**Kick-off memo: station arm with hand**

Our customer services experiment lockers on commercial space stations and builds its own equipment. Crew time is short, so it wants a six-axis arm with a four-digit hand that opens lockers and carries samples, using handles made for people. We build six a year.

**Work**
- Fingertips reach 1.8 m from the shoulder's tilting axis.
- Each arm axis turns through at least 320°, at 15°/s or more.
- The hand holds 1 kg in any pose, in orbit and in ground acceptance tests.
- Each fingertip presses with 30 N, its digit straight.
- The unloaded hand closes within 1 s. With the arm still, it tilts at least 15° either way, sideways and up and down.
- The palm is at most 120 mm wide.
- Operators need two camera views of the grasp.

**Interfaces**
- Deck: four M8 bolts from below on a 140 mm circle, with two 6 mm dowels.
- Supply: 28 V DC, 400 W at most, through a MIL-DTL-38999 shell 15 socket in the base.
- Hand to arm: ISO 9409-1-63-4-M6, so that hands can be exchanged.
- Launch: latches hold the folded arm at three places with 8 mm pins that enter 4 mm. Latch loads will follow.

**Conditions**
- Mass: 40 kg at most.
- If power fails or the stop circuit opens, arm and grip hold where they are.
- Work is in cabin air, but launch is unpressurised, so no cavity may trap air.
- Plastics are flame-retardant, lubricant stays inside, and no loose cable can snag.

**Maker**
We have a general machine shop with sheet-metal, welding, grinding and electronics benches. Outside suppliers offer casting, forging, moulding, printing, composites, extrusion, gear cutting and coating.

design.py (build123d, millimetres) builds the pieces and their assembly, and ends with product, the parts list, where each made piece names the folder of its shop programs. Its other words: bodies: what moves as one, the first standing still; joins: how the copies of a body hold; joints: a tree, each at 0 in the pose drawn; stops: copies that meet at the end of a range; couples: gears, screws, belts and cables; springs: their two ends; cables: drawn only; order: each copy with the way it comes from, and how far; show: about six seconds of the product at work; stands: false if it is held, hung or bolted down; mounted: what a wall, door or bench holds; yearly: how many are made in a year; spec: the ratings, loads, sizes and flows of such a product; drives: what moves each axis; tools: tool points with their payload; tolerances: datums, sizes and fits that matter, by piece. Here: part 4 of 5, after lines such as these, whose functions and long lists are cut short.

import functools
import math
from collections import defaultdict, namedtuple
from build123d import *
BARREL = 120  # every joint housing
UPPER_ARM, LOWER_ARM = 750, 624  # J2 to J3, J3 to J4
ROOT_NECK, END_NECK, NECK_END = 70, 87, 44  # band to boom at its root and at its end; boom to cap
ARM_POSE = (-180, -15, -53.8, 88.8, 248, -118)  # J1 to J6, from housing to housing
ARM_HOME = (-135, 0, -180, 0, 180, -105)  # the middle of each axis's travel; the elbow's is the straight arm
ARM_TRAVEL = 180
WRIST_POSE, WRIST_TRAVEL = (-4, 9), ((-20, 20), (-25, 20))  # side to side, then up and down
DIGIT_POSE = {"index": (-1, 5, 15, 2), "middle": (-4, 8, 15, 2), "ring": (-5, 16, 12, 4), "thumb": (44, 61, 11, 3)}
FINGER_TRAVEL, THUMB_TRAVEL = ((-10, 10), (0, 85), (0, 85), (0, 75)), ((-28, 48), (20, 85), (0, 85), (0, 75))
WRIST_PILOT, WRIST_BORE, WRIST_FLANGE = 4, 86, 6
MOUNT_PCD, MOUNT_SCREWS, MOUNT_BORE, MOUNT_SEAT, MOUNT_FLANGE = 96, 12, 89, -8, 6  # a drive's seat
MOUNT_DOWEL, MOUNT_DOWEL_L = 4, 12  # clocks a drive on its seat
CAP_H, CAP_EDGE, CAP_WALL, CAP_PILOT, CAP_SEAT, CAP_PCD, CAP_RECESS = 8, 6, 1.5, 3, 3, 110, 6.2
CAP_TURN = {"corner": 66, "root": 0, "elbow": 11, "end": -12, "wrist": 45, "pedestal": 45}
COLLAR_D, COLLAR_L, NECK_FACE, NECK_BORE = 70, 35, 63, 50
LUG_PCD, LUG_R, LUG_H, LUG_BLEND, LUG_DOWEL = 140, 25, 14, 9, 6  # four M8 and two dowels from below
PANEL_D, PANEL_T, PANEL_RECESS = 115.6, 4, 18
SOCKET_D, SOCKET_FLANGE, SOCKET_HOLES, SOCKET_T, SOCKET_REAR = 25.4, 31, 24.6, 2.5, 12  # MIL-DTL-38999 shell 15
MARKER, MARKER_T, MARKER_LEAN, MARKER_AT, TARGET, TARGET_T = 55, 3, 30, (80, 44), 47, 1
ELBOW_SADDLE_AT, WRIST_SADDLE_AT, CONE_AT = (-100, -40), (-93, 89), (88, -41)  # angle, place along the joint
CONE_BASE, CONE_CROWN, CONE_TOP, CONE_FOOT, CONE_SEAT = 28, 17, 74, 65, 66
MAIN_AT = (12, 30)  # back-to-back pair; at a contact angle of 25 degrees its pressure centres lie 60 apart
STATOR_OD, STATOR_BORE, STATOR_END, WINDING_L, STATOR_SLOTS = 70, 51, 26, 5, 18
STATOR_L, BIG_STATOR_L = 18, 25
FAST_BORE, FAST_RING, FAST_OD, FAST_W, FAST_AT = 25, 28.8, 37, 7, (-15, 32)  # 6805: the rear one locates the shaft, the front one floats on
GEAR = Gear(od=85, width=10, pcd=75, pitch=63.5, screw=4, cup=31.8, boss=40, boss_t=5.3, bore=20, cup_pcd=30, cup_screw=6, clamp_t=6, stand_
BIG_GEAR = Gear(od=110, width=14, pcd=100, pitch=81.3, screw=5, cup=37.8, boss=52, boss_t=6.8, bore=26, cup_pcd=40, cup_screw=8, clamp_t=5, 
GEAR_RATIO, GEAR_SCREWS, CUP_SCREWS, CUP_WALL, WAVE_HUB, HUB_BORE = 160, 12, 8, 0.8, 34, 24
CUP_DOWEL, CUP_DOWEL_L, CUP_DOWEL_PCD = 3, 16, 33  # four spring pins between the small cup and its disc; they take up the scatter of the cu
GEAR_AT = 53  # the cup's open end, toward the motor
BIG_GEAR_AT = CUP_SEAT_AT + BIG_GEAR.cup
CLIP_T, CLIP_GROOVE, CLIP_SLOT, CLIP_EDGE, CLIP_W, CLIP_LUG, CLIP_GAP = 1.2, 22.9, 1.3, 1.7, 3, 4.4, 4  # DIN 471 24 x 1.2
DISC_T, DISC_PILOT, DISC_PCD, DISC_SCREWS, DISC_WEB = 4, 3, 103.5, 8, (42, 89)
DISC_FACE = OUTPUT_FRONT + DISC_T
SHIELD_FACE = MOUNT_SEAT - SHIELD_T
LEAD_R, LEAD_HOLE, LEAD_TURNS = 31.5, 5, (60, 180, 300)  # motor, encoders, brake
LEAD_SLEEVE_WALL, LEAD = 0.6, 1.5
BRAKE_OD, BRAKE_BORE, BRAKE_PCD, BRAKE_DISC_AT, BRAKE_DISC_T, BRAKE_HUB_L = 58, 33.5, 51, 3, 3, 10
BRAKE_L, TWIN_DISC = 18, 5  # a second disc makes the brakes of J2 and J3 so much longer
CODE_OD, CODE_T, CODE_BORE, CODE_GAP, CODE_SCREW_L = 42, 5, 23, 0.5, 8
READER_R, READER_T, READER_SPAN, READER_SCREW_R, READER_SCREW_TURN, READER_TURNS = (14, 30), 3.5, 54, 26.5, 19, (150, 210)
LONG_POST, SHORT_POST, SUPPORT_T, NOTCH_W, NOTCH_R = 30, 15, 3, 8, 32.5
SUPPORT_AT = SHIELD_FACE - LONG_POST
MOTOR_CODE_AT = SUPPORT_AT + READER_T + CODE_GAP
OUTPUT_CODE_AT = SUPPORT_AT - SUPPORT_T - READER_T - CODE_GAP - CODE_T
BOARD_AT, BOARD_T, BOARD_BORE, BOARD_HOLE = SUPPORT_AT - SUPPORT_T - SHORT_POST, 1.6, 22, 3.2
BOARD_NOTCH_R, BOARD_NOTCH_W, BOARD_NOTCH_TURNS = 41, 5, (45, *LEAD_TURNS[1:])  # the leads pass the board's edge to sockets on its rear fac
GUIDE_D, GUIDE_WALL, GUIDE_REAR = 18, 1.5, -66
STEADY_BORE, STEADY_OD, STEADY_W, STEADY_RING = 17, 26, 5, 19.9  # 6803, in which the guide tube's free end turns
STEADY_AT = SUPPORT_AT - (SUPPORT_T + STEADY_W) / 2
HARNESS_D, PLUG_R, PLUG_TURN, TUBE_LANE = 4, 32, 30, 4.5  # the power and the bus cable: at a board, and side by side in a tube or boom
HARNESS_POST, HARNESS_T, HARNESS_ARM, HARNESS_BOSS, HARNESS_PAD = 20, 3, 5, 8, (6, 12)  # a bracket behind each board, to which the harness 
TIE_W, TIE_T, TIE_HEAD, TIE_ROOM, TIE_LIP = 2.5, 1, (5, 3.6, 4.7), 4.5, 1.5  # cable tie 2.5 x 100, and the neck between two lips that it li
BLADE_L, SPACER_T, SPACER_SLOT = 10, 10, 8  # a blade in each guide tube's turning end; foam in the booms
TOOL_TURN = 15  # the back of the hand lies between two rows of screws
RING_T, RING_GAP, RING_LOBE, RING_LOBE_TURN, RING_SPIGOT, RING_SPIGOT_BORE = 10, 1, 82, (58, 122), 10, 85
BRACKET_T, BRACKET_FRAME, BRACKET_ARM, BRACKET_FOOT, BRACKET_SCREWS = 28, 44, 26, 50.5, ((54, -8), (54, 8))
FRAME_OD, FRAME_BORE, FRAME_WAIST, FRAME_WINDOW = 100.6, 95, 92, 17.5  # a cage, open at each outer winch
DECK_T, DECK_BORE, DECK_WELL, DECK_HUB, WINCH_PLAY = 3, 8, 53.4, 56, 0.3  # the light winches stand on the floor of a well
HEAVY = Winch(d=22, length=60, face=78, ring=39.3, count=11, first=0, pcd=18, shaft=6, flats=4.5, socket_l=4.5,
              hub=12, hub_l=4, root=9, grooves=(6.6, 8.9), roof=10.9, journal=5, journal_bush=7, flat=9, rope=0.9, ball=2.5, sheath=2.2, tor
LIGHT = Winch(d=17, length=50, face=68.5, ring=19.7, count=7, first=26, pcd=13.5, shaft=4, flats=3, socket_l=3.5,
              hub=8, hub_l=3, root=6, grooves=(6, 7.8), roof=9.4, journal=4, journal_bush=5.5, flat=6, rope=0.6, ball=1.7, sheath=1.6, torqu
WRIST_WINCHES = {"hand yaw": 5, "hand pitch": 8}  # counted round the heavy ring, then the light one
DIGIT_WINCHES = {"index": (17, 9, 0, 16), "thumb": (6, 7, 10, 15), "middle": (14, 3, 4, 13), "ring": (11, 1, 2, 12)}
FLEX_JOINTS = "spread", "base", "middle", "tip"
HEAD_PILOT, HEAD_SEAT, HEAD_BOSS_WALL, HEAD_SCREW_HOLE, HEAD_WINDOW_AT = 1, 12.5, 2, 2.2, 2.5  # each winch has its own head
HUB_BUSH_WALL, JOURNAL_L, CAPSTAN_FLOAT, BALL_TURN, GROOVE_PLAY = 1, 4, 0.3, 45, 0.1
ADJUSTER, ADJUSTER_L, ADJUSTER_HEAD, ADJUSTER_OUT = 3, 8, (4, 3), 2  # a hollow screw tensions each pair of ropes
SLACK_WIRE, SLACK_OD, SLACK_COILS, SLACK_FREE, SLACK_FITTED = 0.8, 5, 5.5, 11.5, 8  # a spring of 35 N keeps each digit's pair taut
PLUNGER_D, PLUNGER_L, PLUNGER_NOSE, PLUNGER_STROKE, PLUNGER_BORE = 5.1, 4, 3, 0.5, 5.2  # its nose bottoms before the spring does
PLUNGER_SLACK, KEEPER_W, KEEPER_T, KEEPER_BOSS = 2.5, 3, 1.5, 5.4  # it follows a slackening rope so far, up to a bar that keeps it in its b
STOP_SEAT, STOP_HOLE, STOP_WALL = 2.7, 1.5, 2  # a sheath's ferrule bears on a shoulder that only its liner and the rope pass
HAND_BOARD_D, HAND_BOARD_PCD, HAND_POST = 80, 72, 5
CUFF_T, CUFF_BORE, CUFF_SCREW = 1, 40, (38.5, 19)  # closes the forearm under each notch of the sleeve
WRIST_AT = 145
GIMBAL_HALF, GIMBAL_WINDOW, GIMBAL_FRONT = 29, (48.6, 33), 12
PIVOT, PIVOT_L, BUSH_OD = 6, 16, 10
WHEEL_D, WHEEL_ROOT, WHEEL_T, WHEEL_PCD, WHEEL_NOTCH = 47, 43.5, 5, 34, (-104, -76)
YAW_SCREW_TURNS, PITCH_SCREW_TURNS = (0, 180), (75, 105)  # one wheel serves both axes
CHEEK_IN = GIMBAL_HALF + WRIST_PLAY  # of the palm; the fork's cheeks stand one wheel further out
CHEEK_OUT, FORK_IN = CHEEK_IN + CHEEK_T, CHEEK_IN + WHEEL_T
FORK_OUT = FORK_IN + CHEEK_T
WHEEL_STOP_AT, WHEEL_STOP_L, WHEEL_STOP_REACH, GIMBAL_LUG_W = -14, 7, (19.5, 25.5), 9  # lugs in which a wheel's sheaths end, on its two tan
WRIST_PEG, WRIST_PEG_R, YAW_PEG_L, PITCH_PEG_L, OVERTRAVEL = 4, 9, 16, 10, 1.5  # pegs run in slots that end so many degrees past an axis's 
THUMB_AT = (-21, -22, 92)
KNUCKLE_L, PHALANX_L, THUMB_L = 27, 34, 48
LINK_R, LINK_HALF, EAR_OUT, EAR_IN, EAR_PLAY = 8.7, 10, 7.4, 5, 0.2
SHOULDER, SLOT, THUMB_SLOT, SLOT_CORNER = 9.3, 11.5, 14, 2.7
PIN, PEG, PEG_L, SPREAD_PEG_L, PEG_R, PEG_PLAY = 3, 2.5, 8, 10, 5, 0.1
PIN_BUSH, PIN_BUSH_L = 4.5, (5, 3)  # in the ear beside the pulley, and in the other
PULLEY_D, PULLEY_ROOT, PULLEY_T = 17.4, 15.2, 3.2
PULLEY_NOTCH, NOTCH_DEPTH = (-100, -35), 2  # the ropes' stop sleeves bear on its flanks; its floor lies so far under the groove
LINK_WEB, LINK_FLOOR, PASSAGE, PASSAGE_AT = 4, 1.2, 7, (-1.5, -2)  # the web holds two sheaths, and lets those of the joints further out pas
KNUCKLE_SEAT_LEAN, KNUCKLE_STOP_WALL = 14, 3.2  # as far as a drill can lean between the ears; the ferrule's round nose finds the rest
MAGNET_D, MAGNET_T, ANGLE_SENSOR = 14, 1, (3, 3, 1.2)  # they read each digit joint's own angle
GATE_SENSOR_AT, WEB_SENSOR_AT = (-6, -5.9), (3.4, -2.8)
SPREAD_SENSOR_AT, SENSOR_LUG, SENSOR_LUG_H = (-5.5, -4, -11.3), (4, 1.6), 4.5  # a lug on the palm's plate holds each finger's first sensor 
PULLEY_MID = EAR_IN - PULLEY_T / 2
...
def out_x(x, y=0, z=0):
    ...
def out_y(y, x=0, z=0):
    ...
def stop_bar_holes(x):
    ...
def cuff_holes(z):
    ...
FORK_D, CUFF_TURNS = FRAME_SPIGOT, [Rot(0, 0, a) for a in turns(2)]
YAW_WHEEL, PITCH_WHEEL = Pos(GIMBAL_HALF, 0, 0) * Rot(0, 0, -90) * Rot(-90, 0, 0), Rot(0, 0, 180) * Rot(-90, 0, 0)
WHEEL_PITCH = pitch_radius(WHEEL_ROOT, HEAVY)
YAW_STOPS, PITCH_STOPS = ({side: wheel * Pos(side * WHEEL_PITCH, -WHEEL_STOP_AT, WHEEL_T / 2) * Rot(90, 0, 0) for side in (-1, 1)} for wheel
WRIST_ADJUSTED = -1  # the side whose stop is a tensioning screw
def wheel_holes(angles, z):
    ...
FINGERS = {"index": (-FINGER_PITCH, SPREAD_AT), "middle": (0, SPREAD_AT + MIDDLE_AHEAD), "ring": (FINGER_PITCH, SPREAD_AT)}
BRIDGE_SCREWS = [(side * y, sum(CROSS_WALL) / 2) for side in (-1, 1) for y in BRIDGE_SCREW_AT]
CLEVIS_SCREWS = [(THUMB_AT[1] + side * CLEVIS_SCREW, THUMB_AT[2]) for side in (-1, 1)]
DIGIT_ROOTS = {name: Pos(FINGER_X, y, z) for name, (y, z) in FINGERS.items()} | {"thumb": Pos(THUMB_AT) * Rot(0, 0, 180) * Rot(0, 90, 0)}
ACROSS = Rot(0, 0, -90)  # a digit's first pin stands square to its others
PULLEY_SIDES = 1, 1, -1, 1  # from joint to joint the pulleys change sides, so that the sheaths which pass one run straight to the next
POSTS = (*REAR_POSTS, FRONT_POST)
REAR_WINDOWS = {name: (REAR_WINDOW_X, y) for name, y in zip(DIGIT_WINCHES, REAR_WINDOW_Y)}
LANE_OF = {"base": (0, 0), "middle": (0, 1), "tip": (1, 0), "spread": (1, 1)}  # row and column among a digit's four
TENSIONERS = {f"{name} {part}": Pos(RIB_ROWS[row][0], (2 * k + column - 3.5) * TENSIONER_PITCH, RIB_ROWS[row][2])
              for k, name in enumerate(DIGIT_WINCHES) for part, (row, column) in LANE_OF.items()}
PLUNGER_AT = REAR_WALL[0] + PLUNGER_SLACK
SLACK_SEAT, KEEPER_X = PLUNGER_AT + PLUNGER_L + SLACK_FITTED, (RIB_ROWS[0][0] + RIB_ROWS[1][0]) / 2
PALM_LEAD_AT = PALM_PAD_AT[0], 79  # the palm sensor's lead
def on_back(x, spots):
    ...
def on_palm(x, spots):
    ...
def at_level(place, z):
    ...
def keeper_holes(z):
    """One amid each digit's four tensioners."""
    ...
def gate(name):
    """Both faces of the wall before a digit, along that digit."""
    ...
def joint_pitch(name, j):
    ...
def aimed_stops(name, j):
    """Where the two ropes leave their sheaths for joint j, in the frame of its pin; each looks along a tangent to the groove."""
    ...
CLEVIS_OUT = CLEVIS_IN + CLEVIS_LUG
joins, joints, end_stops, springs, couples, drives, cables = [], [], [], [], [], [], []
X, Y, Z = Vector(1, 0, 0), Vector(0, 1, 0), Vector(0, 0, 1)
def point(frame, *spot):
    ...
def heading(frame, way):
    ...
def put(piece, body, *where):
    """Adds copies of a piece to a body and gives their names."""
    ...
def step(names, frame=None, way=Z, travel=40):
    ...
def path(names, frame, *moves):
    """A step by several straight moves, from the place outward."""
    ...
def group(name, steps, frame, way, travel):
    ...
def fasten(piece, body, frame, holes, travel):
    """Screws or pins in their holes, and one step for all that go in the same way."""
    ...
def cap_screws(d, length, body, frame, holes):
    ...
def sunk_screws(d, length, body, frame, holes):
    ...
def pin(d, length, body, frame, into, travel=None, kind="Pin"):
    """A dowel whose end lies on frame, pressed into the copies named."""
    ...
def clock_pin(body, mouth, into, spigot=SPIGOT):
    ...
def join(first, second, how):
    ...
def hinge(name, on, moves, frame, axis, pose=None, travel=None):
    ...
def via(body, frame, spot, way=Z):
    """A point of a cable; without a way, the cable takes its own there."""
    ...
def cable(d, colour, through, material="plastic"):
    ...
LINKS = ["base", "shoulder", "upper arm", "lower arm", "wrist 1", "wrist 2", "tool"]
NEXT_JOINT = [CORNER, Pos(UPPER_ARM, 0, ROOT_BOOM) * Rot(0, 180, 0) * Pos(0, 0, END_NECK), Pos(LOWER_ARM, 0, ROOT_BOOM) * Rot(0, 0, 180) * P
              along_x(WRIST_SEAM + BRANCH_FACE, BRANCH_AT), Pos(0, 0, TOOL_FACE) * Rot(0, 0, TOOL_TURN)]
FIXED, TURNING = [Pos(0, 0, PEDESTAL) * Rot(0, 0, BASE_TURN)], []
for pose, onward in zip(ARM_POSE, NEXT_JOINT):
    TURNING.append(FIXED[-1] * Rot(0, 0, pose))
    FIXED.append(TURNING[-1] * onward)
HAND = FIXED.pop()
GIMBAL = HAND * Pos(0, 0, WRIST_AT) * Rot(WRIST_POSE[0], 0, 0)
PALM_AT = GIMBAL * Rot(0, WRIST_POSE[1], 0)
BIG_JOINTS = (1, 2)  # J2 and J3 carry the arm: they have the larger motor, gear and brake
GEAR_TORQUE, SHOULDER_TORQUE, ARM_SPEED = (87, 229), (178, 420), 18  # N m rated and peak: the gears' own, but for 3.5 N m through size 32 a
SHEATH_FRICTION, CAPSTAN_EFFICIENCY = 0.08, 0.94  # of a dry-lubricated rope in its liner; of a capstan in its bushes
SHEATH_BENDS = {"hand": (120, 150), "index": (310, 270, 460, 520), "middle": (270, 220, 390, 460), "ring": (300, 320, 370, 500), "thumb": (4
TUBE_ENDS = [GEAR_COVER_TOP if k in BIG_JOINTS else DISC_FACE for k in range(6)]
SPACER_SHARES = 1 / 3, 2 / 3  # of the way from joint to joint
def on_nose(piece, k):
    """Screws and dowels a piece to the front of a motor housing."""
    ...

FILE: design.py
def gear_stage(k, fast):
    """Size 25: the rigid ring stands still and the cup turns the link. Gives the steps, the couple, and the guide tube with what holds it."""
    fixed, turning, on, moves = FIXED[k], TURNING[k], LINKS[k], LINKS[k + 1]
    mouth = Pos(0, 0, GEAR_AT)
    wave, clip = put("Wave generator", fast, fixed * mouth), put("Circlip", fast, fixed * Pos(0, 0, SHAFT.clip))
    disc, cup, tube = put("Coupling disc", moves, turning), put("Flexspline", moves, turning * mouth), put("Guide tube", moves, turning)
    clamp = put("Cup clamp", moves, turning)
    splines = [step(cup), step(clamp, fixed, -Z, 30), *(s for hole in CUP_DOWEL_HOLES(CLAMP_AT + CUP_DOWEL_L) for s in pin(CUP_DOWEL, CUP_DOWEL_L, moves, turning * hole, cup + clamp, kind="Spring pin")),
               step(put("Circular spline", on, fixed * mouth), fixed, -Z, 12)]
    # ring and cup are meshed on the bench, and go over the wave generator together
    steps = [*on_nose("Gear carrier", k), step(wave, fixed, Z, 45), step(clip, fixed, Z, 30), *group(f"J{k + 1} splines", splines, fixed, Z, 40),
             *cap_screws(4, 20, on, fixed, GEAR_HOLES(GEAR_AT + GEAR.width)), *group(f"J{k + 1} coupling", [step(disc), step(tube, fixed, -Z, 15)], fixed, Z, 165),
             *cap_screws(GEAR.cup_screw, 20, moves, turning, CUP_HOLES(DISC_FACE)), *cap_screws(4, 12, moves, turning, DISC_HOLES(DISC_FACE))]
    return steps, {"ratio": -GEAR_RATIO, "between": wave + cup}, clip, tube, disc


def shoulder_gear_stage(k, fast):
    """Size 32 fits the same barrel only with its cup standing still and its rigid ring on the output housing."""
    fixed, turning, on, moves = FIXED[k], TURNING[k], LINKS[k], LINKS[k + 1]
    mouth = Pos(0, 0, BIG_GEAR_AT) * FLIP
    wave, clip = put("Shoulder wave generator", fast, fixed * mouth), put("Circlip", fast, fixed * Pos(0, 0, LONG_SHAFT.clip))
    cover, ring, tube = put("Gear cover", moves, turning), put("Shoulder circular spline", moves, turning * mouth), put("Shoulder guide tube", moves, turning)
    steps = [*on_nose("Cup seat", k), step(put("Shoulder flexspline", on, fixed * mouth), fixed, Z, 50), step(put("Shoulder cup clamp", on, fixed), fixed, Z, 45),
             *cap_screws(BIG_GEAR.cup_screw, 20, on, fixed, BIG_CUP_HOLES(BIG_CLAMP_AT + BIG_GEAR.clamp_t)), step(ring, fixed, Z, 30), step(wave, fixed, Z, 30), step(clip, fixed, Z, 10)]
    steps += group(f"J{k + 1} cover", [step(cover), step(tube, fixed, -Z, 20)], fixed, Z, 175)
    return steps + cap_screws(5, 25, moves, turning, BIG_GEAR_HOLES(BIG_GEAR_AT + DISC_T)), {"ratio": GEAR_RATIO + 1, "between": wave + ring}, clip, tube, cover


def behind_brake(k):
    """The frame of a joint's encoders and board."""
    return FIXED[k] * Pos(0, 0, -TWIN_DISC * (k in BIG_JOINTS))


def tie(piece, body, holder, *where):
    ties = put(piece, body, *where)
    join(ties, holder, "tie")
    return {"put": ties, "in_place": "tied"}


def joint_drive(k):
    """One joint's cartridge, built aside and screwed into its housing."""
    name, fixed, turning, behind, on, moves = f"J{k + 1}", FIXED[k], TURNING[k], behind_brake(k), LINKS[k], LINKS[k + 1]
    fast, big = f"{name} rotor", k in BIG_JOINTS
    sizes, (rated, peak) = (LONG_SHAFT, SHOULDER_TORQUE) if big else (SHAFT, GEAR_TORQUE)

    def sized(piece):
        return f"Shoulder {piece.lower()}" if big else piece

    def at(z, frame=fixed):
        return frame * Pos(0, 0, z)

    def shaft_bearing(z):
        return put("Shaft bearing inner ring", fast, at(z)) + put("Shaft bearing outer ring", on, at(z))

    def main_bearing(z):
        return put("Main bearing inner ring", on, at(z)) + put("Main bearing balls", on, at(z)) + put("Main bearing outer ring", moves, at(z))

    def code_ring(piece, body, z, bore, travel):
        return [step(put(piece, body, at(z, behind)), fixed, -Z, travel), *fasten(f"Set screw M3x{CODE_SCREW_L}", body, at(z, behind), CODE_SCREW(bore + 2 * CODE_SCREW_L), 14)]

    housing, stator = put("Motor housing", on, fixed), put(sized("Stator"), on, fixed)
    shaft, rotor = put("Shoulder shaft" if big else "Motor shaft", fast, fixed), put(sized("Rotor"), fast, fixed)
    rear, front = (shaft_bearing(z) for z in FAST_AT)
    shield, band = put("End shield", on, fixed), put("Seam band", on, fixed)
    steps = [step(housing), *pin(MOUNT_DOWEL, MOUNT_DOWEL_L, on, fixed * MOUNT_DOWEL_HOLE(MOUNT_SEAT - MOUNT_FLANGE, facing=-1)[0], housing),
             step(stator + put(sized("Windings"), on, fixed), fixed, -Z, 50), step(put("Wave spring", on, at(SPRING_AT)), fixed, -Z, 58)]
    steps += group(fast, [step(shaft), step(rotor, fixed, -Z, 80), step(front, fixed, Z, sizes.clip - 25)], fixed, -Z, sizes.clip + 20)
    bush, rear_clip = put("Lead bush", on, fixed * Pos(*polar(LEAD_R, LEAD_TURNS[0]), SHIELD_FACE)), put("Bearing circlip", fast, at(FAST_CLIP_AT - CLIP_T))
    steps += [step(shield, fixed, -Z, 45), *cap_screws(3, 12, on, fixed, SHIELD_HOLES(SHIELD_FACE)), step(bush, fixed, -Z, 10), step(rear, fixed, -Z, 42), step(rear_clip, fixed, -Z, 35),
              step(band, fixed, Z, sizes.clip + 5), step(put("Preload shim", on, fixed), fixed, Z, sizes.clip), step(put("Key", fast, *(fixed * seat for seat in key_seats(sizes))), fixed, X, 3)]

    output = put(sized("Output housing"), moves, turning)
    near, far = (main_bearing(z) for z in MAIN_AT)
    steps += group(f"{name} output", [step(output), *clock_pin(moves, turning * LINK_MOUTH, output), step(far, fixed, -Z), step(put("Outer spacer", moves, turning), fixed, -Z, 30),
                                      step(put("Inner spacer", on, fixed), fixed, -Z, 30), step(near, fixed, -Z, 20), step(put("Lock ring", moves, turning), fixed, -Z, 10)], fixed, Z, sizes.clip)
    gearing, couple, clip, tube, holder = (shoulder_gear_stage if big else gear_stage)(k, fast)
    steps += gearing

    brake_clip = put("Circlip", fast, at(BRAKE_CLIP_AT - CLIP_T))
    steps += [step(put(sized("Brake body"), on, fixed) + put(sized("Brake disc"), fast, fixed), fixed, -Z, 60), step(brake_clip, fixed, -Z, 45),
              *cap_screws(3, 25 + sizes.back, on, behind, BRAKE_HOLES(SHIELD_FACE - BRAKE_L)), *code_ring("Motor code ring", fast, MOTOR_CODE_AT, CODE_BORE - 0.02, 32),
              *fasten(f"Standoff M3x{LONG_POST + sizes.back}", on, fixed, POST_HOLES(SHIELD_FACE), 10)]
    readers = []
    for piece, face, way in (("Motor reader", at(SUPPORT_AT, behind) * Rot(0, 0, READER_TURNS[0]), Z),
                             ("Output reader", at(SUPPORT_AT - SUPPORT_T, behind) * Rot(0, 0, READER_TURNS[1]) * FLIP, -Z)):
        readers += [step(put(piece, on, face), fixed, way, 5), *cap_screws(2, 6, on, face, reader_holes(READER_T))]
    support = put("Encoder support", on, at(SUPPORT_AT - SUPPORT_T, behind))
    steady = put("Guide bearing inner ring", moves, at(STEADY_AT, behind)) + put("Guide bearing outer ring", on, at(STEADY_AT, behind))
    steps += group(f"{name} encoders", [step(support), step(steady, fixed, -Z, 8), *readers], fixed, -Z, 30)
    steps += [*code_ring("Output code ring", moves, OUTPUT_CODE_AT, STEADY_BORE - 0.01, 20), *fasten(f"Standoff M3x{SHORT_POST}", on, behind, POST_HOLES(SUPPORT_AT - SUPPORT_T), 10),
              step(put("Joint board", on, at(BOARD_AT, behind) * FLIP), fixed, -Z, 10), *fasten(f"Standoff M3x{HARNESS_POST}", on, behind, POST_HOLES(BOARD_REAR), 10)]
    bracket, blade = put("Harness bracket", on, behind), put("Harness blade", moves, at(TUBE_ENDS[k], turning))
    leaving, arriving = ([behind * place for place in pair] for pair in zip(*map(tie_places, (1, -1))))
    steps += [step(bracket, fixed, -Z, 10), *cap_screws(3, 8, on, behind, POST_HOLES(HARNESS_REAR)), step(blade, fixed, Z, BLADE_L + 2),
              tie("Cable tie", on, bracket, *leaving), tie("Blade tie", moves, blade, at(TUBE_ENDS[k] + BLADE_TIE_AT, turning))]

    for first, second in ((stator + band, housing), (rotor, shaft), (holder + blade, tube), (bush, shield)):
        join(first, second, "glue")
    join([rear[0], front[0]], shaft, "press")
    join([steady[1]], support, "press")
    join(clip + rear_clip + brake_clip, shaft, "snap")
    hinge(name, on, moves, fixed, Z, ARM_POSE[k], (ARM_HOME[k] - ARM_TRAVEL, ARM_HOME[k] + ARM_TRAVEL))
    hinge(fast, on, fast, fixed, Z)
    couples.append({"follows": fast, "drive": name, **couple, "unit": True})
    drives.append({"joint": name, "by": stator + rotor, "rated": rated, "peak": peak, "speed": ARM_SPEED, "brake": True})
    steps = group(f"{name} drive", steps, fixed, Z, 105) + cap_screws(4, 16, on, fixed, MOUNT_HOLES(MOUNT_SEAT - MOUNT_FLANGE, facing=-1))
    return steps + [tie("Cable tie", on, bracket, *arriving)] if k else steps  # J1's short leads come from the socket just behind it


def close(body, frame, end, way, kind):
    face = frame * Pos(0, 0, end) * Rot(0, 0, CAP_TURN[kind]) * (Location() if way > 0 else FLIP)
    return [step(put("Cap", body, face), face, Z, 10), *cap_screws(3, 8, body, face, bolt_circle(CAP_PCD, 4, CAP_SEAT))]


def pedestal():
    base, steps = FIXED[0], [step(put("Pedestal", "base", FIXED[0]))]
    for turn in turns(4):
        lug = base * Rot(0, 0, turn) * Pos(0, 0, FLOOR + LUG_H)
        stand, target = put("Marker stand", "base", lug), put("Marker target", "base", lug * MARKER_FACE * Pos(0, 0, -TARGET_T))
        inserts = put("Insert", "base", *(lug * hole * FLIP for hole in MARKER_HOLES))
        join(inserts, stand, "press")  # heat-set
        join(target, stand, "glue")
        steps += group(f"marker at {turn:.0f}", [step(stand), step(inserts, lug, -Z, 8), step(target, lug * MARKER_FACE, Z, 5)], lug, X, 45)
        steps += cap_screws(3, 12, "base", lug, [hole * Pos(0, 0, -MARKER_SEAT) * FLIP for hole in MARKER_HOLES])
    panel = base * Pos(0, 0, PANEL_SEAT) * Rot(0, 0, CAP_TURN["pedestal"]) * FLIP
    socket = [step(put("Connector panel", "base", panel)), step(put("Base socket", "base", panel * Pos(0, 0, PANEL_T)), panel, Z, 15),
              *cap_screws(3, 6, "base", panel, socket_holes(PANEL_T + SOCKET_T))]
    return steps + joint_drive(0) + group("connector panel", socket, panel, Z, 32) + cap_screws(3, 8, "base", panel, bolt_circle(CAP_PCD, 4, PANEL_T))


def corner_link(k):
    """The housing that joint k turns, and the barrel of the next joint across it."""
    body, turning, barrel = LINKS[k + 1], TURNING[k], FIXED[k + 1]
    housing = put("Corner housing", body, turning)
    steps = fasten(f"Set screw M3x{PLUG_L}", body, turning, CORNER_PLUGS, PLUG_L + 2)  # with thread sealant
    steps += [step(housing, turning, Z, 85), *sunk_screws(3, 10, body, turning, CORNER_SCREWS), *clock_pin(body, barrel * BARREL_MOUTH, housing)]
    steps += group(f"{body} barrel", [step(put("Drive barrel", body, barrel)), *joint_drive(k + 1)], barrel, Z, 25)
    return steps + sunk_screws(4, 10, body, barrel, DRIVE_BARREL_RING) + close(body, turning, CORNER_CAP, 1, "corner")


def boom_link(k, boom_piece, reach, kind):
    """Two housings on a boom, with a launch fitting on the far one."""
    body, turning, far = LINKS[k + 1], TURNING[k], FIXED[k + 1]
    necks = turning * along_x(ROOT_BOOM, NECK_FACE), far * along_x(-END_NECK, NECK_FACE)
    boom, collars = put(boom_piece, body, necks[0]), put("Collar", body, *necks)
    housings = put("Root housing", body, turning) + put(f"{kind.title()} housing", body, far)
    spacers = put("Harness spacer", body, *(turning * along_x(ROOT_BOOM, share * reach) for share in SPACER_SHARES))
    join(collars + housings + spacers, boom, "glue")
    steps = [step(boom), *(step([spacer], neck, -Z, reach // 3) for spacer, neck in zip(spacers, necks))]
    for neck, collar, housing in zip(necks, collars, housings):
        steps += [step([collar], neck, -Z), step([housing], neck, -Z), *sunk_screws(3, 8, body, neck, collar_holes(COLLAR_D))]
    if kind == "elbow":
        seat = far * fitting(*ELBOW_SADDLE_AT)
        steps += [step(put("Elbow saddle", body, seat), seat, X, 30), *sunk_screws(3, 8, body, seat, saddle_holes(2 * SADDLE_R))]
    else:
        seat = far * fitting(*CONE_AT)
        steps += [step(put("Launch cone", body, seat), seat, X, 10), *cap_screws(4, 12, body, seat, cone_hole(CONE_SEAT))]
    steps = group(body, steps, turning, Z, 90) + sunk_screws(3, 10, body, turning, pairs(ROOT_SKIP)) + joint_drive(k + 1)
    return steps + close(body, turning, ROOT_CAP, 1, "root") + close(body, far, END_CAP, -1, kind)


def wrist_link(k):
    body, turning, far = LINKS[k + 1], TURNING[k], FIXED[k + 1]
    seat = turning * fitting(*WRIST_SADDLE_AT)
    housing = put("Wrist housing", body, far)
    steps = [step(housing), *pin(MOUNT_DOWEL, MOUNT_DOWEL_L, body, turning * MOUNT_DOWEL_HOLE(WRIST_SEAT - WRIST_FLANGE, 180, -1)[0], housing),
             step(put("Wrist barrel", body, turning), turning, -Z, 12),
             *cap_screws(4, 16, body, turning, MOUNT_HOLES(WRIST_SEAT - WRIST_FLANGE, facing=-1)),
             step(put("Wrist saddle", body, seat), seat, X, 30), *sunk_screws(4, 10, body, seat, saddle_holes(2 * SADDLE_FOOT_R))]
    return group(body, steps, turning, Z, 90) + sunk_screws(3, 10, body, turning, pairs()) + joint_drive(k + 1) + close(body, far, WRIST_CAP, -1, "wrist")


# ---------------------------------------------------------------- forearm and hand
Tendon = namedtuple("Tendon", "pitch pose travel bends pulls")  # its wheel's radius, its joint's angles, its sheath's, and the side whose rope turns the joint forward
TENDONS = {name: Tendon(WHEEL_PITCH, *more) for name, *more in zip(WRIST_WINCHES, WRIST_POSE, WRIST_TRAVEL, SHEATH_BENDS["hand"], (1, -1))}
TENDONS |= {f"{name} {part}": Tendon(joint_pitch(name, j), DIGIT_POSE[name][j], (THUMB_TRAVEL if name == "thumb" else FINGER_TRAVEL)[j], SHEATH_BENDS[name][j],
                                     1 if j == 0 and name != "thumb" else -1) for name in DIGIT_WINCHES for j, part in enumerate(FLEX_JOINTS)}
winch_parts = {}


def digit_frames(digit):
    """The frames of a digit's knuckle and three links."""
    spread, *bends = DIGIT_POSE[digit]
    long = THUMB_L if digit == "thumb" else PHALANX_L
    frames = [PALM_AT * DIGIT_ROOTS[digit] * Rot(-spread if digit == "thumb" else spread, 0, 0)]
    for length, bend in zip((KNUCKLE_L, long, long), bends):
        frames.append(frames[-1] * Pos(0, 0, length) * Rot(0, -bend, 0))
    return frames, (KNUCKLE_L, long, long)


def winch_ratio(name):
    winch = WINCH_SIZES[WINCH_OF[name]]
    return -TENDONS[name].pulls * TENDONS[name].pitch / pitch_radius(winch.root, winch)


def capstan_turn(name):
    """From the middle of its travel, where both ropes have the same wrap."""
    return winch_ratio(name) * (TENDONS[name].pose - sum(TENDONS[name].travel) / 2)


def tendon_drive(name, on, moves, frame, axis):
    winch, ratio = WINCH_SIZES[WINCH_OF[name]], winch_ratio(name)
    hinge(name, on, moves, frame, axis, TENDONS[name].pose, TENDONS[name].travel)
    couples.append({"follows": f"{name} winch", "drive": name, "ratio": round(ratio, 3), "cable": True})
    rated, peak = (round(torque * abs(ratio) * CAPSTAN_EFFICIENCY * math.exp(-SHEATH_FRICTION * math.radians(TENDONS[name].bends)), 2) for torque in winch.torque)
    drives.append({"joint": name, "by": winch_parts[name], "rated": rated, "peak": peak, "speed": int(winch.speed / abs(ratio)), "brake": True})


def winch_unit(name):
    """A winch goes in from behind the deck; its head, strung on the bench, is screwed to it from the front."""
    winch, seat, rotor = WINCH_SIZES[WINCH_OF[name]], HAND * WINCH_SEATS[WINCH_OF[name]], f"{name} winch"
    face, turn = seat * Pos(0, 0, -DECK_T), Rot(0, 0, capstan_turn(name))

    def sized(piece):
        return f"Light {piece.lower()}" if winch is LIGHT else piece

    winch_parts[name] = put(sized("Winch case"), "tool", face) + put(sized("Winch shaft"), rotor, face * turn)
    hinge(rotor, "tool", rotor, seat, Z)
    head = put(sized("Winch head"), "tool", seat)
    hub, journal = (put(sized(piece), "tool", seat * Pos(0, 0, z)) for piece, z in (("Hub bush", HEAD_PILOT), ("Journal bush", winch.roof)))
    join(hub + journal, head, "press")
    strung = [step(head), step(hub, seat, -Z, 6), step(journal, seat, Z, 6), step(put(sized("Capstan"), rotor, seat * turn), seat, -Z, 16)]
    return [step(winch_parts[name], HAND, -Z, 90), *group(f"{name} head", strung, HAND, Z, 35), *cap_screws(2, 20, "tool", seat, winch_holes(winch, HEAD_SEAT))]


def wheel_adjuster(stops):
    return stops[WRIST_ADJUSTED] * Pos(0, 0, -WHEEL_STOP_L - ADJUSTER_OUT) * FLIP


def forearm():
    steps = [step(put("Forearm frame", "tool", HAND))]
    for name in sorted(WINCH_OF, key=WINCH_OF.get, reverse=True):
        steps += winch_unit(name)

    fork, gimbal, wrist_at = put("Fork", "tool", HAND), put("Gimbal", "gimbal", GIMBAL), HAND * Pos(0, 0, WRIST_AT)
    bar = [step(put("Stop bar", "tool", wrist_at)), *fasten("Adjuster", "tool", wrist_at, [wheel_adjuster(YAW_STOPS)], 10)]
    wrist = [step(fork), *clock_pin("tool", HAND * FORK_MOUTH, fork, FORK_D), *group("stop bar", bar, HAND, -X, 10), *sunk_screws(4, 10, "tool", HAND, stop_bar_holes(FORK_OUT))]
    for side in (-1, 1):
        eye = wrist_at * out_x(side * FORK_IN)
        wrist.append(step(bush := put("Bush", "tool", eye), eye, Z, 8))
        join(bush, fork, "press")
    wheel = GIMBAL * YAW_WHEEL
    wrist += group("gimbal", [step(gimbal), step(put("Wrist wheel", "gimbal", wheel), wheel, Z, 5), *sunk_screws(3, 10, "gimbal", wheel, wheel_holes(YAW_SCREW_TURNS, WHEEL_T)),
                              *fasten("Adjuster", "gimbal", GIMBAL, [wheel_adjuster(PITCH_STOPS)], 10)], HAND, Z, 45)
    for side in (-1, 1):
        wrist += pin(PIVOT, PIVOT_L, "gimbal", GIMBAL * out_x(side * FORK_OUT), gimbal)
    wrist += pin(WRIST_PEG, YAW_PEG_L, "gimbal", GIMBAL * out_x(-FORK_OUT, WRIST_PEG_R), gimbal)
    tendon_drive("hand yaw", "tool", "gimbal", GIMBAL, X)
    steps += group("wrist fork", wrist, HAND, Z, 15) + sunk_screws(3, 8, "tool", HAND, FORK_HOLES(FRAME_OD))
    for turn in (HAND * turn for turn in CUFF_TURNS):
        steps += [step(put("Cuff", "tool", turn * Pos(0, 0, FRAME_L)), turn, Y, 40), *cap_screws(2, 6, "tool", turn, cuff_holes(FRAME_L + CUFF_T))]
    return steps

def pin_frame(frames, j):
    """Of a digit's joint j, on the link that it turns: z along the pin, -y toward the fingertip."""
    return frames[j] * (Location() if j else ACROSS) * Rot(-90, 0, 0)


def angle_sensor(body, seat, holder):
    sensor = put("Angle sensor", body, seat)
    join(sensor, holder, "glue")
    return step(sensor, seat, Z, 5)


def gate_sensor_at(name):
    """The seat of the sensor that reads a digit's first joint, from that joint's pin."""
    return (*GATE_SENSOR_AT, gate(name)[1]) if name == "thumb" else SPREAD_SENSOR_AT


def gate_sensor(name, holder):
    return angle_sensor("palm", PALM_AT * DIGIT_ROOTS[name] * Pos(*gate_sensor_at(name)), holder)


def digit(name):
    """The steps that build and dress a digit, its knuckle's frame, and the step for that knuckle's peg."""
    thumb = name == "thumb"
    frames, lengths = digit_frames(name)
    links = ("Thumb knuckle", "Thumb link", "Thumb middle link", "Tip link") if thumb else ("Knuckle", "Finger link", "Middle link", "Tip link")
    covers = (None, "Thumb base cover", "Thumb cover", "Thumb tip cover") if thumb else ("Knuckle cover", "First cover", "Second cover", "Tip cover")
    steps, skin, on, before = [], [], "palm", None
    for j, (part, frame, side) in enumerate(zip(FLEX_JOINTS, frames, PULLEY_SIDES)):
        body, axis = f"{name} {part}", pin_frame(frames, j)
        near, far = (axis * Rot(0, 90 - 90 * way, 0) for way in (side, -side))  # toward the pulley's ear, and toward the magnet's
        ear, peg_l, bushes = (EAR_OUT, PEG_L, PIN_BUSH_L) if j else (LINK_R, SPREAD_PEG_L, 2 * PIN_BUSH_L[:1])
        link, magnet = put(links[j], body, frame), put("Angle magnet", body, far * Pos(0, 0, EAR_IN - MAGNET_T))
        wheel = put("Thumb pulley" if thumb and j == 1 else "Finger pulley", body, axis * Pos(0, 0, side * PULLEY_MID - PULLEY_T / 2))
        join(magnet, link, "glue")
        bushed = [step(link), step(wheel, frame, -Z, 25), step(magnet, frame, -Z, 25)]
        for length, way in zip(bushes, (near, far)):
            bushed.append(step(bush := put(f"Pin bush {length}", body, way * Pos(0, 0, ear - length)), way, Z, length + 1))
            join(bush, link, "press")
        if j < 3:
            bushed.append(angle_sensor(body, frame * Pos(WEB_SENSOR_AT[0], PULLEY_SIDES[j + 1] * WEB_SENSOR_AT[1], lengths[j] - SLOT), link))
        peg = pin(PEG, peg_l, body, near * Pos(0, PEG_R, EAR_IN - PULLEY_T + peg_l), link + wheel)  # it goes in last, through its slot
        if j:
            steps += group(body, bushed, frame, Z, 25) + pin(PIN, 2 * LINK_HALF, on, frame * out_y(LINK_HALF), before) + peg
        else:
            steps, knuckle_peg = bushed, peg
        tendon_drive(body, on, body, frame, -Y if j else -X if thumb else X)
        dress = []
        if j == 3:
            dress += [(put("Tip sensor", body, frame), -X), (put("Tip pad", body, frame), -X)]
        elif j:
            dress.append((put("Thumb pad" if thumb else "Finger pad", body, frame * out_x(-LINK_R)), -X))
        if covers[j]:
            dress.append((put(covers[j], body, frame), X))
        for copy, way in dress:
            join(copy, link, "glue")  # transfer tape, which peels off for a change of tendon
            skin.append(step(copy, frame, way, 22))
        on, before = body, link
    return steps + skin, frames[0], knuckle_peg


def tensioner(name, frame, keeper):
    """Its plunger slides between the floor of its bore and the keeper, as the rope's pull on the sheath rises and falls; gives spring and plunger."""
    body, seat = f"{name} tensioner", PALM_AT * at_level(TENSIONERS[name], PLUNGER_AT)
    spring, plunger = put("Slack spring", "palm", seat * Pos(0, 0, PLUNGER_L)), put("Plunger", body, seat)
    joints.append({"name": body, "type": "slide", "on": "palm", "moves": body, "at": point(seat, 0, 0, 0), "axis": heading(seat, Z),
                   "range": [-PLUNGER_SLACK, PLUNGER_STROKE], "holds_by": "load"})
    end_stops.extend({"joint": body, "at": end, "between": plunger + other} for end, other in ((-PLUNGER_SLACK, keeper), (PLUNGER_STROKE, frame)))
    springs.append({"copy": spring[0], "from": ["palm", point(seat, 0, 0, PLUNGER_L + SLACK_FITTED)], "to": [body, point(seat, 0, 0, PLUNGER_L)]})
    return spring + plunger


def hand():
    frame, clevis, bridge = put("Palm frame", "palm", PALM_AT), put("Thumb clevis", "palm", PALM_AT), put("Bridge", "palm", PALM_AT)
    liner = put("Small lead bush", "palm", PALM_AT * on_palm(PLATE_X[1], [PALM_LEAD_AT])[0])
    join(liner, frame, "glue")
    keeper = put("Keeper", "palm", PALM_AT * Pos(KEEPER_X, 0, REAR_WALL[0] - KEEPER_T))
    sprung = zip(*(tensioner(name, frame, keeper) for name in TENSIONERS))
    steps = [step(frame), step(liner, PALM_AT, X, 7), *fasten("Adjuster", "palm", PALM_AT, [hole * Pos(0, 0, ADJUSTER_OUT) for hole in TENSIONERS.values()], 10),
             *(path(list(copies), PALM_AT, (-Z, 19), (X, 20)) for copies in sprung),
             step(keeper, PALM_AT, X, 15), *cap_screws(2, 6, "palm", PALM_AT, keeper_holes(REAR_WALL[0] - KEEPER_T))]
    for side in (-1, 1):
        eye = PALM_AT * out_y(side * CHEEK_IN)
        steps.append(step(bush := put("Bush", "palm", eye), eye, Z, 8))
        join(bush, frame, "press")
    wheel = PALM_AT * PITCH_WHEEL
    tendon_drive("hand pitch", "gimbal", "palm", PALM_AT, Y)
    steps += [*pin(WRIST_PEG, PITCH_PEG_L, "palm", PALM_AT * out_y(CHEEK_OUT, z=WRIST_PEG_R), frame), *pin(PIVOT, ARM_T + WHEEL_T, "palm", PALM_AT * out_y(ARM_T), frame),
              path(put("Wrist wheel", "palm", wheel), PALM_AT, (-Y, 8), (-Z, 50)), *sunk_screws(3, 10, "palm", wheel, wheel_holes(PITCH_SCREW_TURNS, WHEEL_T)),
              step(bridge, PALM_AT, X, 5), *sunk_screws(3, 10, "palm", PALM_AT, on_palm(PLATE_X[0], BRIDGE_SCREWS))]
    for name, spot in FINGERS.items():
        built, knuckle, peg = digit(name)
        steps += [gate_sensor(name, frame), *group(name, built, knuckle, Z, 25), *pin(PIN, SPREAD_PIN_L, "palm", PALM_AT * on_back(BRIDGE_AT + BRIDGE_T, [spot])[0], frame + bridge), *peg]

    shell, cover = put("Palm shell", "palm", PALM_AT), put("Back cover", "palm", PALM_AT)
    seat = PALM_AT * on_palm(PALM_PAD_SEAT, [PALM_PAD_AT])[0] * Rot(0, 0, 90)
    sensor, pad = put("Palm sensor", "palm", seat), put("Palm pad", "palm", seat * Pos(0, 0, PALM_TOUCH_T))
    insert, inserts = (put("Insert", "palm", *(PALM_AT * hole for hole in holes)) for holes in (on_back(PLATE_X[0], [SHELL_POST]), on_palm(PLATE_X[1], POSTS)))
    web = put("Web pad", "palm", PALM_AT * on_palm(WEB_CREST, [WEB_PAD_AT])[0] * Rot(0, 0, 90))
    join(shell + pad, sensor, "glue")
    join(web, shell, "glue")
    for brass, nylon in ((insert, shell), (inserts, cover)):
        join(brass, nylon, "press")  # heat-set
    steps += group("palm shell", [step(shell), step(insert, PALM_AT, X, 8), step(web, PALM_AT, -X, 25), step(sensor, seat, Z, 10), step(pad, seat, Z, 10)], PALM_AT, -X, 55)
    steps += sunk_screws(3, 10, "palm", PALM_AT, on_back(PLATE_X[1], [SHELL_POST]))
    built, knuckle, peg = digit("thumb")
    thumb = [step(clevis), gate_sensor("thumb", clevis), *group("thumb", built, knuckle, Z, 45),
             *pin(PIN, SPREAD_PIN_L, "palm", PALM_AT * Pos(THUMB_AT) * Pos(0, 0, CLEVIS_OUT), clevis), *peg]
    steps += group("thumb and clevis", thumb, PALM_AT, -X, 50) + sunk_screws(3, 8, "palm", PALM_AT, on_back(PLATE_X[1], CLEVIS_SCREWS))
    steps += group("back cover", [step(cover), step(inserts, PALM_AT, -X, 8)], PALM_AT, X, 30)
    return steps + cap_screws(3, 16, "palm", PALM_AT, on_palm(POST_SEAT, REAR_POSTS)) + cap_screws(3, 12, "palm", PALM_AT, on_palm(PLATE_X[0], [FRONT_POST]))


def tool_link():
    barrel = [step(put("Tool barrel", "tool", TURNING[5]), HAND, Z, 85), *sunk_screws(3, 10, "tool", TURNING[5], pairs())]
    ring = put("Tool ring", "tool", HAND)
    flange = [step(ring), *pin(6, 16, "tool", HAND * ISO_DOWEL[0] * Pos(0, 0, RING_T), ring), *(s for mouth in FOOT_MOUTHS for s in clock_pin("tool", HAND * mouth, ring, FRAME_SPIGOT))]
    for frame in (HAND * turn for turn in CAMERA_FRAMES):
        flange += [step(put("Camera bracket", "tool", frame), frame, X, 15), *cap_screws(4, 12, "tool", frame, bracket_holes(BRACKET_SEAT))]
    bulkhead = put("Bulkhead", "tool", HAND)
    sensing = [step(bulkhead), *clock_pin("tool", TURNING[5] * TOOL_MOUTH, bulkhead), step(put("Force sensor", "tool", HAND), HAND, Z, 25),
               *cap_screws(6, 12, "tool", HAND, SENSOR_HOLES(BULKHEAD_REAR)), *group("tool ring", flange, HAND, Z, 10), *cap_screws(6, 12, "tool", HAND, ISO_HOLES(ISO_SEAT))]
    steps = [*group("sensor and ring", sensing, HAND, Z, 30), *sunk_screws(4, 10, "tool", TURNING[5], TOOL_RING_HOLES(BARREL)),
             *fasten(f"Standoff M3x{HAND_POST}", "tool", HAND, HAND_POST_HOLES(0), 12), step(put("Hand board", "tool", HAND * Pos(0, 0, HAND_POST)), HAND, Z, 10),
             *cap_screws(3, 5, "tool", HAND, HAND_POST_HOLES(HAND_POST + BOARD_T))]
    for frame in (HAND * turn for turn in CAMERA_FRAMES):
        steps += [step(put("Camera", "tool", frame), HAND, Z, 50), *sunk_screws(3, 8, "tool", frame, camera_holes(BRACKET_FRAME))]
    # forearm and hand are strung and tensioned on the bench, plugged in while they stand off on their leads, and turned as they go home so that these coil
    strung = forearm() + group("hand", hand(), GIMBAL, Z, 60)
    for side in (-1, 1):
        strung += pin(PIVOT, PIVOT_L, "gimbal", GIMBAL * out_y(side * CHEEK_OUT), ["Gimbal-1"], 35)
    steps += group("forearm and hand", strung, HAND, Z, 85) + sunk_screws(3, 8, "tool", HAND, FOOT_HOLES(FRAME_OD))
    steps += [path(put("Sleeve", "tool", HAND), HAND, (Z, BRACKET_T + 1), (X, 32), (Z, 52), (X, 70)), *sunk_screws(3, 8, "tool", HAND, sleeve_holes(SLEEVE_SEAT)),
              step(put("Sleeve hatch", "tool", HAND), HAND, -X, 70), *sunk_screws(3, 8, "tool", HAND, hatch_holes(SLEEVE_SEAT))]
    return barrel + steps


order = pedestal() + corner_link(0) + boom_link(1, "Upper boom", UPPER_ARM, "elbow") + boom_link(2, "Lower boom", LOWER_ARM, "end") + corner_link(3) + wrist_link(4) + tool_link()

# ================================================================ cables
# Supply: 28 V DC from a 15 A breaker of the station, through the base socket. The station's stop circuit opens the drive rail and the stop line;
# that line holds a switch in series with each brake coil, so the brakes close whatever a controller or a back-driven motor does.
#   drive rail 28 V 12 A   power cable, board to board: each joint's bridge (6 A peak; J2 and J3 10 A) and brake switch (0.4 A; J2 and J3 0.5 A);
#                          the hand board's 18 bridges (1 A each at most, 5 A together); the controller keeps the sum within the rail's
#   logic rail 28 V 1 A    bus cable, fused on every joint board, with the CAN pair, a video pair for each camera and the stop line:
#                          3.3 V on each board for controller, encoders and touch sensors; cameras; force sensor
# Each joint board has leads to its motor's three phases and thermistor, to its brake and to each of its two encoder readers; all plug into its rear face.
# The hand board has a lead to each winch (motor and encoder), to each camera, to the force sensor, to the palm's touch sensor,
# and along each digit to its four angle sensors and its touch sensor: so the controller sees what a rope stretches.
# The wrist's axes find their zero against their metal stops; the backstops keep every hand axis without power.
# The harness is tied down on both sides of each joint's twist, and again before each board.
HARNESS, HARNESS_BEND = (("red", 1), ("blue", -1)), 3.2 * HARNESS_D  # power and bus: colour, side
MOTOR_PLUG, MOTOR_PLUG_PITCH, MOTOR_PLUG_H, SMALL_PLUG_H = (LEAD_R, LEAD_TURNS[0]), 3.96, 16.5, 7.5  # radius and angle; JST VH, and GH or SH, as mated
THERMISTOR_PLUG, BRAKE_PLUG, READER_PLUGS = (24, 42), (30, LEAD_TURNS[2]), [(31, LEAD_TURNS[1] + side * 8) for side in (-1, 1)]
HAND_BOARD_TOP, HAND_PLUG_R, HAND_FEED = HAND_POST + BOARD_T, 35, 4.5


def lane_side(k, side):
    """The side of joint k's blade from which a cable reaches its own socket on the next board without crossing the other."""
    return side if k == 5 or NEXT_JOINT[k].y_axis.direction.Y > 0 else -side


def through_joint(k, side):
    """From a board, round a loop that is tied to the bracket, and as a helix through the guide tube to its blade."""
    on, fixed, behind, start, lane = LINKS[k], FIXED[k], behind_brake(k), Vector(*plug(side, True)), Vector(0, side * TUBE_LANE)
    level, across = HARNESS_REAR - HARNESS_D / 2, (lane - start).normalized() * HARNESS_BEND
    way = [*(via(on, behind, (start.X, start.Y, z), -Z) for z in (BOARD_REAR, level + HARNESS_BEND)),
           *(via(on, behind, (spot.X, spot.Y, level), across) for spot in (start + across, lane - across)), via(on, behind, (lane.X, lane.Y, level + HARNESS_BEND))]
    swap, end = 180 * (lane_side(k, side) != side), TUBE_ENDS[k] - BLADE_L
    twist = ARM_POSE[k] + swap - 360 * round((ARM_HOME[k] + swap) / 360)
    for share in (0.2, 0.4, 0.6, 0.8):
        turn, z = 90 * side + share * twist, GUIDE_REAR + share * (end - GUIDE_REAR)
        slope = math.radians(twist) * TUBE_LANE / (end - GUIDE_REAR)
        way.append(via(LINKS[k + (share > 0.5)], fixed, (*polar(TUBE_LANE, turn), z), Vector(*polar(slope, turn + 90), 1)))
    return way + [via(LINKS[k + 1], TURNING[k], (0, lane_side(k, side) * TUBE_LANE, z)) for z in (end, TUBE_ENDS[k] + TIE_LIP + TIE_ROOM)]


def along_link(k, side):
    """From joint k's blade to the next board."""
    body, turning, lane, level = LINKS[k + 1], TURNING[k], lane_side(k, side) * TUBE_LANE, TUBE_ENDS[k] + TIE_LIP + TIE_ROOM + HARNESS_BEND
    if k == 5:
        return [via(body, HAND, (*polar(HAND_FEED, 90 * side - TOOL_TURN), z)) for z in (SENSOR_AT, HAND_POST)]
    behind, (x, y), tied = behind_brake(k + 1), plug(side, False), HARNESS_REAR - TIE_ROOM
    onto_board, out = [via(body, behind, (x, y, z)) for z in (tied, BOARD_REAR)], via(body, turning, (HARNESS_BEND, lane, level), X)
    if k in (0, 3):
        return [out, *onto_board]
    away = Vector(NECK_FACE - x, side * TUBE_LANE - y).normalized() * HARNESS_BEND
    turn_in = via(body, behind, (x + away.X, y + away.Y, tied - HARNESS_BEND), -away)
    if k == 4:
        return [via(body, behind, (x + 2 * away.X, y + 2 * away.Y, tied), -Z), turn_in, *onto_board]
    reach = NEXT_JOINT[k].position.X
    spacers = [via(body, turning, (share * reach + face, lane, ROOT_BOOM), X) for share in SPACER_SHARES for face in (0, SPACER_T)]
    return [out, via(body, turning, (NECK_FACE, lane, ROOT_BOOM + 16), Vector(1, 0, -0.2)), *spacers,
            via(body, FIXED[k + 1], (NECK_FACE + 15, side * TUBE_LANE, -END_NECK - 12), Vector(-1, 0, -0.2)), turn_in, *onto_board]


def wire_arm():
    for colour, side in HARNESS:
        start, end = Vector(*polar(7, side * PLUG_TURN * 1.6), PANEL_SEAT - PANEL_T + SOCKET_REAR), Vector(*plug(side, False), BOARD_REAR)
        across = Vector(end.X - start.X, end.Y - start.Y, 6)
        cable(HARNESS_D, colour, [via("base", FIXED[0], spot, way) for spot, way in ((start, Z), ((start + end) / 2, across), (end, Z))])
    for k in range(6):
        for colour, side in HARNESS:
            cable(HARNESS_D, colour, through_joint(k, side) + along_link(k, side))
        wire_drive(k)


def wire_drive(k):
    on, fixed, behind = LINKS[k], FIXED[k], behind_brake(k)

    def lead(colour, start, turn, shift, socket, high):
        """Past the encoder support and the board's edge, and round into its socket."""
        edge, end = Vector(polar(BOARD_NOTCH_R, turn)) + shift, Vector(polar(*socket))
        top, middle = BOARD_REAR - high, (edge + end) / 2
        cable(LEAD, colour, [*start, *(via(on, behind, (edge.X, edge.Y, z), -Z) for z in (BOARD_AT, top)),
                             via(on, behind, (middle.X, middle.Y, top - (end - edge).length / 2), end - edge), *(via(on, behind, (end.X, end.Y, z)) for z in (top, BOARD_REAR))])

    coils = STATOR_END - (BIG_STATOR_L if k in BIG_JOINTS else STATOR_L) - WINDING_L
    phases = [((MOTOR_PLUG[0] + j * MOTOR_PLUG_PITCH, MOTOR_PLUG[1]), MOTOR_PLUG_H) for j in (-1, 0, 1)]
    for colour, turn, (socket, high) in zip(("orange", "orange", "orange", "white"), turns(4), [*phases, (THERMISTOR_PLUG, SMALL_PLUG_H)]):
        shift = Vector(polar(0.72 * LEAD, turn))
        spot, past = (Vector(polar(radius, LEAD_TURNS[0])) + shift for radius in (LEAD_R, NOTCH_R + 2))
        start = [*(via(on, fixed, (spot.X, spot.Y, z), -Z) for z in (coils, SHIELD_FACE)), via(on, behind, (past.X, past.Y, SUPPORT_AT - SUPPORT_T), -Z)]
        lead(colour, start, BOARD_NOTCH_TURNS[0], shift, socket, high)
    start = [via(on, behind, (*polar(BRAKE_OD / 2 - 1.5, LEAD_TURNS[2]), SHIELD_FACE - BRAKE_L), -Z), via(on, behind, (*polar(NOTCH_R, LEAD_TURNS[2]), SUPPORT_AT), -Z)]
    lead("yellow", start, LEAD_TURNS[2], Vector(), BRAKE_PLUG, SMALL_PLUG_H)
    readers = ([via(on, behind, (*polar(READER_R[1] + LEAD / 2, LEAD_TURNS[1] - 4), z), -Z) for z in (SUPPORT_AT + READER_T / 2, SUPPORT_AT - SUPPORT_T)],
               [via(on, behind, (*polar(READER_R[1], LEAD_TURNS[1] + 6), SUPPORT_AT - SUPPORT_T - READER_T / 2), -X)])
    for side, start, socket in zip((1, -1), readers, READER_PLUGS):
        lead("grey", start, LEAD_TURNS[1], side * 0.6 * LEAD * Y, socket, SMALL_PLUG_H)


INNER_PLUG_R = 19.3
WINCH_PLUGS = [*((HAND_PLUG_R, turn) for turn in turns(12, 135)[:-1]), *((INNER_PLUG_R, turn) for turn in turns(6, 240)), (HAND_PLUG_R, 465)]  # radius, angle
TOUCH_TURNS = {"thumb": 210, "index": 270, "middle": 330, "ring": 30, "palm": 150}
CAMERA_PLUG_TURN, SENSOR_PLUG = 30, polar(12, 180 - TOOL_TURN)
WINCH_LEAD, SENSOR_LEAD = 1.8, 0.8
LANE = HEAVY.sheath + 0.1  # between sheaths that run side by side
RISERS = {HEAVY: 14.7, LIGHT: 4.6}  # the circles on which the sheaths leave the forearm's frame
GIMBAL_LANES = {"index": -13, "thumb": -8.4, "middle": 8.4, "ring": 13}  # on both sides of the up-and-down wheel
THUMB_ARCH, WRIST_BOW = 9, 12.5
# x and y of an extensor's sheath at each wall and pin that it passes in a digit; the flexor's lies under it
DIGIT_LANES = {"base": [(0.3, 3.4), (-0.6, 3.4)], "middle": [(0.1, -4.5), (0.1, -4.5), (-0.9, -3.2), (-2.8, -2.6)],
               "tip": [(0.3, -2.5), (0.3, -2.5), (-1, -1.2), (-2.5, -0.5), (-1, 1.2), (-2.5, 2.6)]}


def wrap(on, moves, frame, radius, tangent, end):
    """A rope in its groove round the z axis of frame, between two angles."""
    count, way = math.ceil(abs(end - tangent) / 70), math.copysign(90, end - tangent)
    angles = [tangent + (end - tangent) * k / count for k in range(count + 1)]
    return [via(moves if k else on, frame, (*polar(radius, a), 0), Vector(polar(1, a + way))) for k, a in enumerate(angles)]


def from_winch(name, side):
    """The bare rope from its ball round the capstan, and where its sheath leaves the head."""
    winch, seat = WINCH_SIZES[WINCH_OF[name]], HAND * WINCH_SEATS[WINCH_OF[name]]
    wound = wrap("tool", f"{name} winch", seat * Pos(0, 0, winch.grooves[side > 0]), pitch_radius(winch.root, winch), side * 90, capstan_turn(name) - side * BALL_TURN)
    floor = seat * head_stop(winch, side)
    return [[body, spot, [-v for v in way]] for body, spot, way in wound[::-1]], [via("tool", floor, (0, 0, z)) for z in (0, STOP_WALL)]


def riser(name, side, onward):
    """Where a sheath has turned from its head toward the wrist; a heavy winch's already makes for the cable point onward."""
    k = WINCH_OF[name]
    winch, radius = WINCH_SIZES[k], RISERS[WINCH_SIZES[k]]
    bend = winch.ring + head_stop(winch, side).position.X - STOP_WALL - radius
    spot = (HAND * Pos(*polar(radius, WINCH_TURNS[k] + side * 90 / winch.count), winch.face + DECK_T + winch.grooves[side > 0] + bend)).position
    return via("tool", Location(), spot, Vector(onward[1]) - spot if winch is HEAVY else heading(HAND, Z))


def through_wrist(name, part, side):
    """The sheaths of a digit's tendon as far as the palm: a direct one passes a window, and the other is parted by its tensioner."""
    row, column = LANE_OF[part]
    x, y, hole = side * (row + 0.5) * LANE, GIMBAL_LANES[name] + (column - 0.5) * LANE, TENSIONERS[f"{name} {part}"]
    lean = (hole.position.X - x) / REAR_WALL[0] * (side > 0)
    entry = via("gimbal", GIMBAL, (x, y, ARM_HEAD[0]))
    way = [riser(f"{name} {part}", side, entry), entry, via("palm", PALM_AT, (x + lean * GIMBAL_FRONT, y, GIMBAL_FRONT - 2), Vector(lean, 0, 1))]
    if side < 0:
        x, y = (centre + (step_ - 0.5) * LANE for centre, step_ in zip(REAR_WINDOWS[name], (1 - row, column)))
        return [way + [via("palm", PALM_AT, (x, y, z)) for z in (REAR_WALL[0] - 4, RIB_ROWS[0][2])]]
    if abs(hole.position.Y) < abs(y):  # it may turn in only past the wheel's rim
        way.append(via("palm", PALM_AT, (x + lean * WHEEL_D / 2, y, WHEEL_D / 2 - 4), None))
    return [way + [via(f"{name} {part} tensioner", PALM_AT * at_level(hole, PLUNGER_AT), (0, 0, z)) for z in (-PLUNGER_SLACK, PLUNGER_L - STOP_WALL)],
            [via("palm", PALM_AT * hole, (0, 0, ADJUSTER_OUT + z)) for z in (1, ADJUSTER_HEAD[1])]]


def past_pin(name, j, x, y):
    """Beside the pin of joint j, half way through its bend; what lies inside the bend at a first pin cuts the corner."""
    half = TENDONS[f"{name} {FLEX_JOINTS[j]}"].pulls * DIGIT_POSE[name][j] / 2
    inward = 0 if j or half * y > 0 else -SLOT * math.tan(math.radians(half / 2))
    return via(f"{name} {FLEX_JOINTS[j]}", digit_frames(name)[0][j] * (Rot(0, -half, 0) if j else Rot(-half, 0, 0)), (x, y + inward, 0))


def across_palm(name, first, second):
    """Joins two runs; what goes to the thumb arches over the palm's plate, to pass down through it."""
    start, end = ((PALM_AT.inverse() * Pos(*spot)).position for _, spot, _ in (first[-1], second[0]))
    way = Vector(0, 1.7 * (end.Y - start.Y), end.Z - start.Z).normalized()
    return first + [via("palm", PALM_AT, end + THUMB_ARCH * (X - way), way)] * (name == "thumb") + second


def to_pulley(name, j, side):
    """A sheath from the palm to its stop before joint j, and the bare rope from there round the pulley."""
    (frames, lengths), part, root = digit_frames(name), FLEX_JOINTS[j], PALM_AT * DIGIT_ROOTS[name]
    on, joint = f"{name} {FLEX_JOINTS[j - 1]}" if j else "palm", f"{name} {part}"
    unbent, stop = frames[j - 1] * Pos(0, 0, lengths[j - 1]) if j else root * ACROSS, aimed_stops(name, j)[side]
    if j:
        lanes = [(x - WINCH_SIZES[DIGIT_WINCHES[name][j]].sheath * (side < 0), y) for x, y in DIGIT_LANES[part]]
        way = [*(via("palm", root, (*lanes[0], z)) for z in gate(name)), past_pin(name, 0, *lanes[1])]
        for k, (web, pin_) in enumerate(zip(lanes[2::2], lanes[3::2])):
            way += [via(f"{name} {FLEX_JOINTS[k]}", frames[k], (*web, lengths[k] - SLOT - LINK_WEB / 2)), past_pin(name, k + 1, *pin_)]
        way.append(via(on, unbent * stop, (0, 0, -KNUCKLE_STOP_WALL if j == 1 else -STOP_WALL)))
    else:
        way = [via(on, unbent * stop, (0, 0, z)) for z in (gate(name)[0] - gate(name)[1], -STOP_WALL)]
    pitch, bend = joint_pitch(name, j), -TENDONS[joint].pulls * TENDONS[joint].pose
    lean = math.degrees(math.asin(abs(stop.z_axis.direction.X)))
    groove = unbent * Rot(-90, 0, 0) * Pos(0, 0, PULLEY_SIDES[j] * PULLEY_MID)
    return way, [via(on, unbent * stop, (0, 0, 0)), *wrap(on, joint, groove, pitch, side * (90 + lean) - 90, PULLEY_NOTCH[side > 0] - bend)]


def winch_lead(k):
    """A service loop: from the winch's back, round over the board, and down into a socket further on."""
    winch, turn, (socket, socket_turn) = WINCH_SIZES[k], WINCH_TURNS[k], WINCH_PLUGS[k]
    back = winch.face - winch.length
    level = (back + HAND_BOARD_TOP) / 2
    first, last = (math.degrees((back - level) / radius) for radius in (winch.ring, socket))
    arc = [(turn + first + share * (socket_turn - last - turn - first), winch.ring + share * (socket - winch.ring)) for share in (0, 1 / 3, 2 / 3, 1)]
    return [via("tool", HAND, (*polar(winch.ring, turn), back), -Z), *(via("tool", HAND, (*polar(radius, a), level), Vector(polar(1, a + 90))) for a, radius in arc),
            via("tool", HAND, (*polar(socket, socket_turn), HAND_BOARD_TOP), -Z)]

def sensor_lead(name, window, aside):
    """With a loop as long as a winch lead's, between the light winches, and through the wrist."""
    turn, back, (x, y) = TOUCH_TURNS[name], HEAVY.face - HEAVY.length, REAR_WINDOWS[window]
    loop_ = [via("tool", HAND, (*polar(radius, turn + a), back - 4), Vector(polar(1, turn + a + 90))) for radius, a in ((INNER_PLUG_R, 15), (16, 110), (8, 190))]
    return [via("tool", HAND, (*polar(INNER_PLUG_R, turn), HAND_BOARD_TOP)), *loop_,
            *(via("tool", HAND, (*polar(radius, turn + 240), z)) for radius, z in ((6, back + 2), (2, LIGHT.face), (2, FORK_AT))),
            *(via(body, frame, (-2.5 * LANE, GIMBAL_LANES[window] + aside, z)) for body, frame, z in (("gimbal", GIMBAL, ARM_HEAD[0]), ("palm", PALM_AT, GIMBAL_FRONT - 2))),
            *(via("palm", PALM_AT, (x - 1.2 * LANE, y + aside, z)) for z in (REAR_WALL[0] - 4, RIB_ROWS[0][2]))]
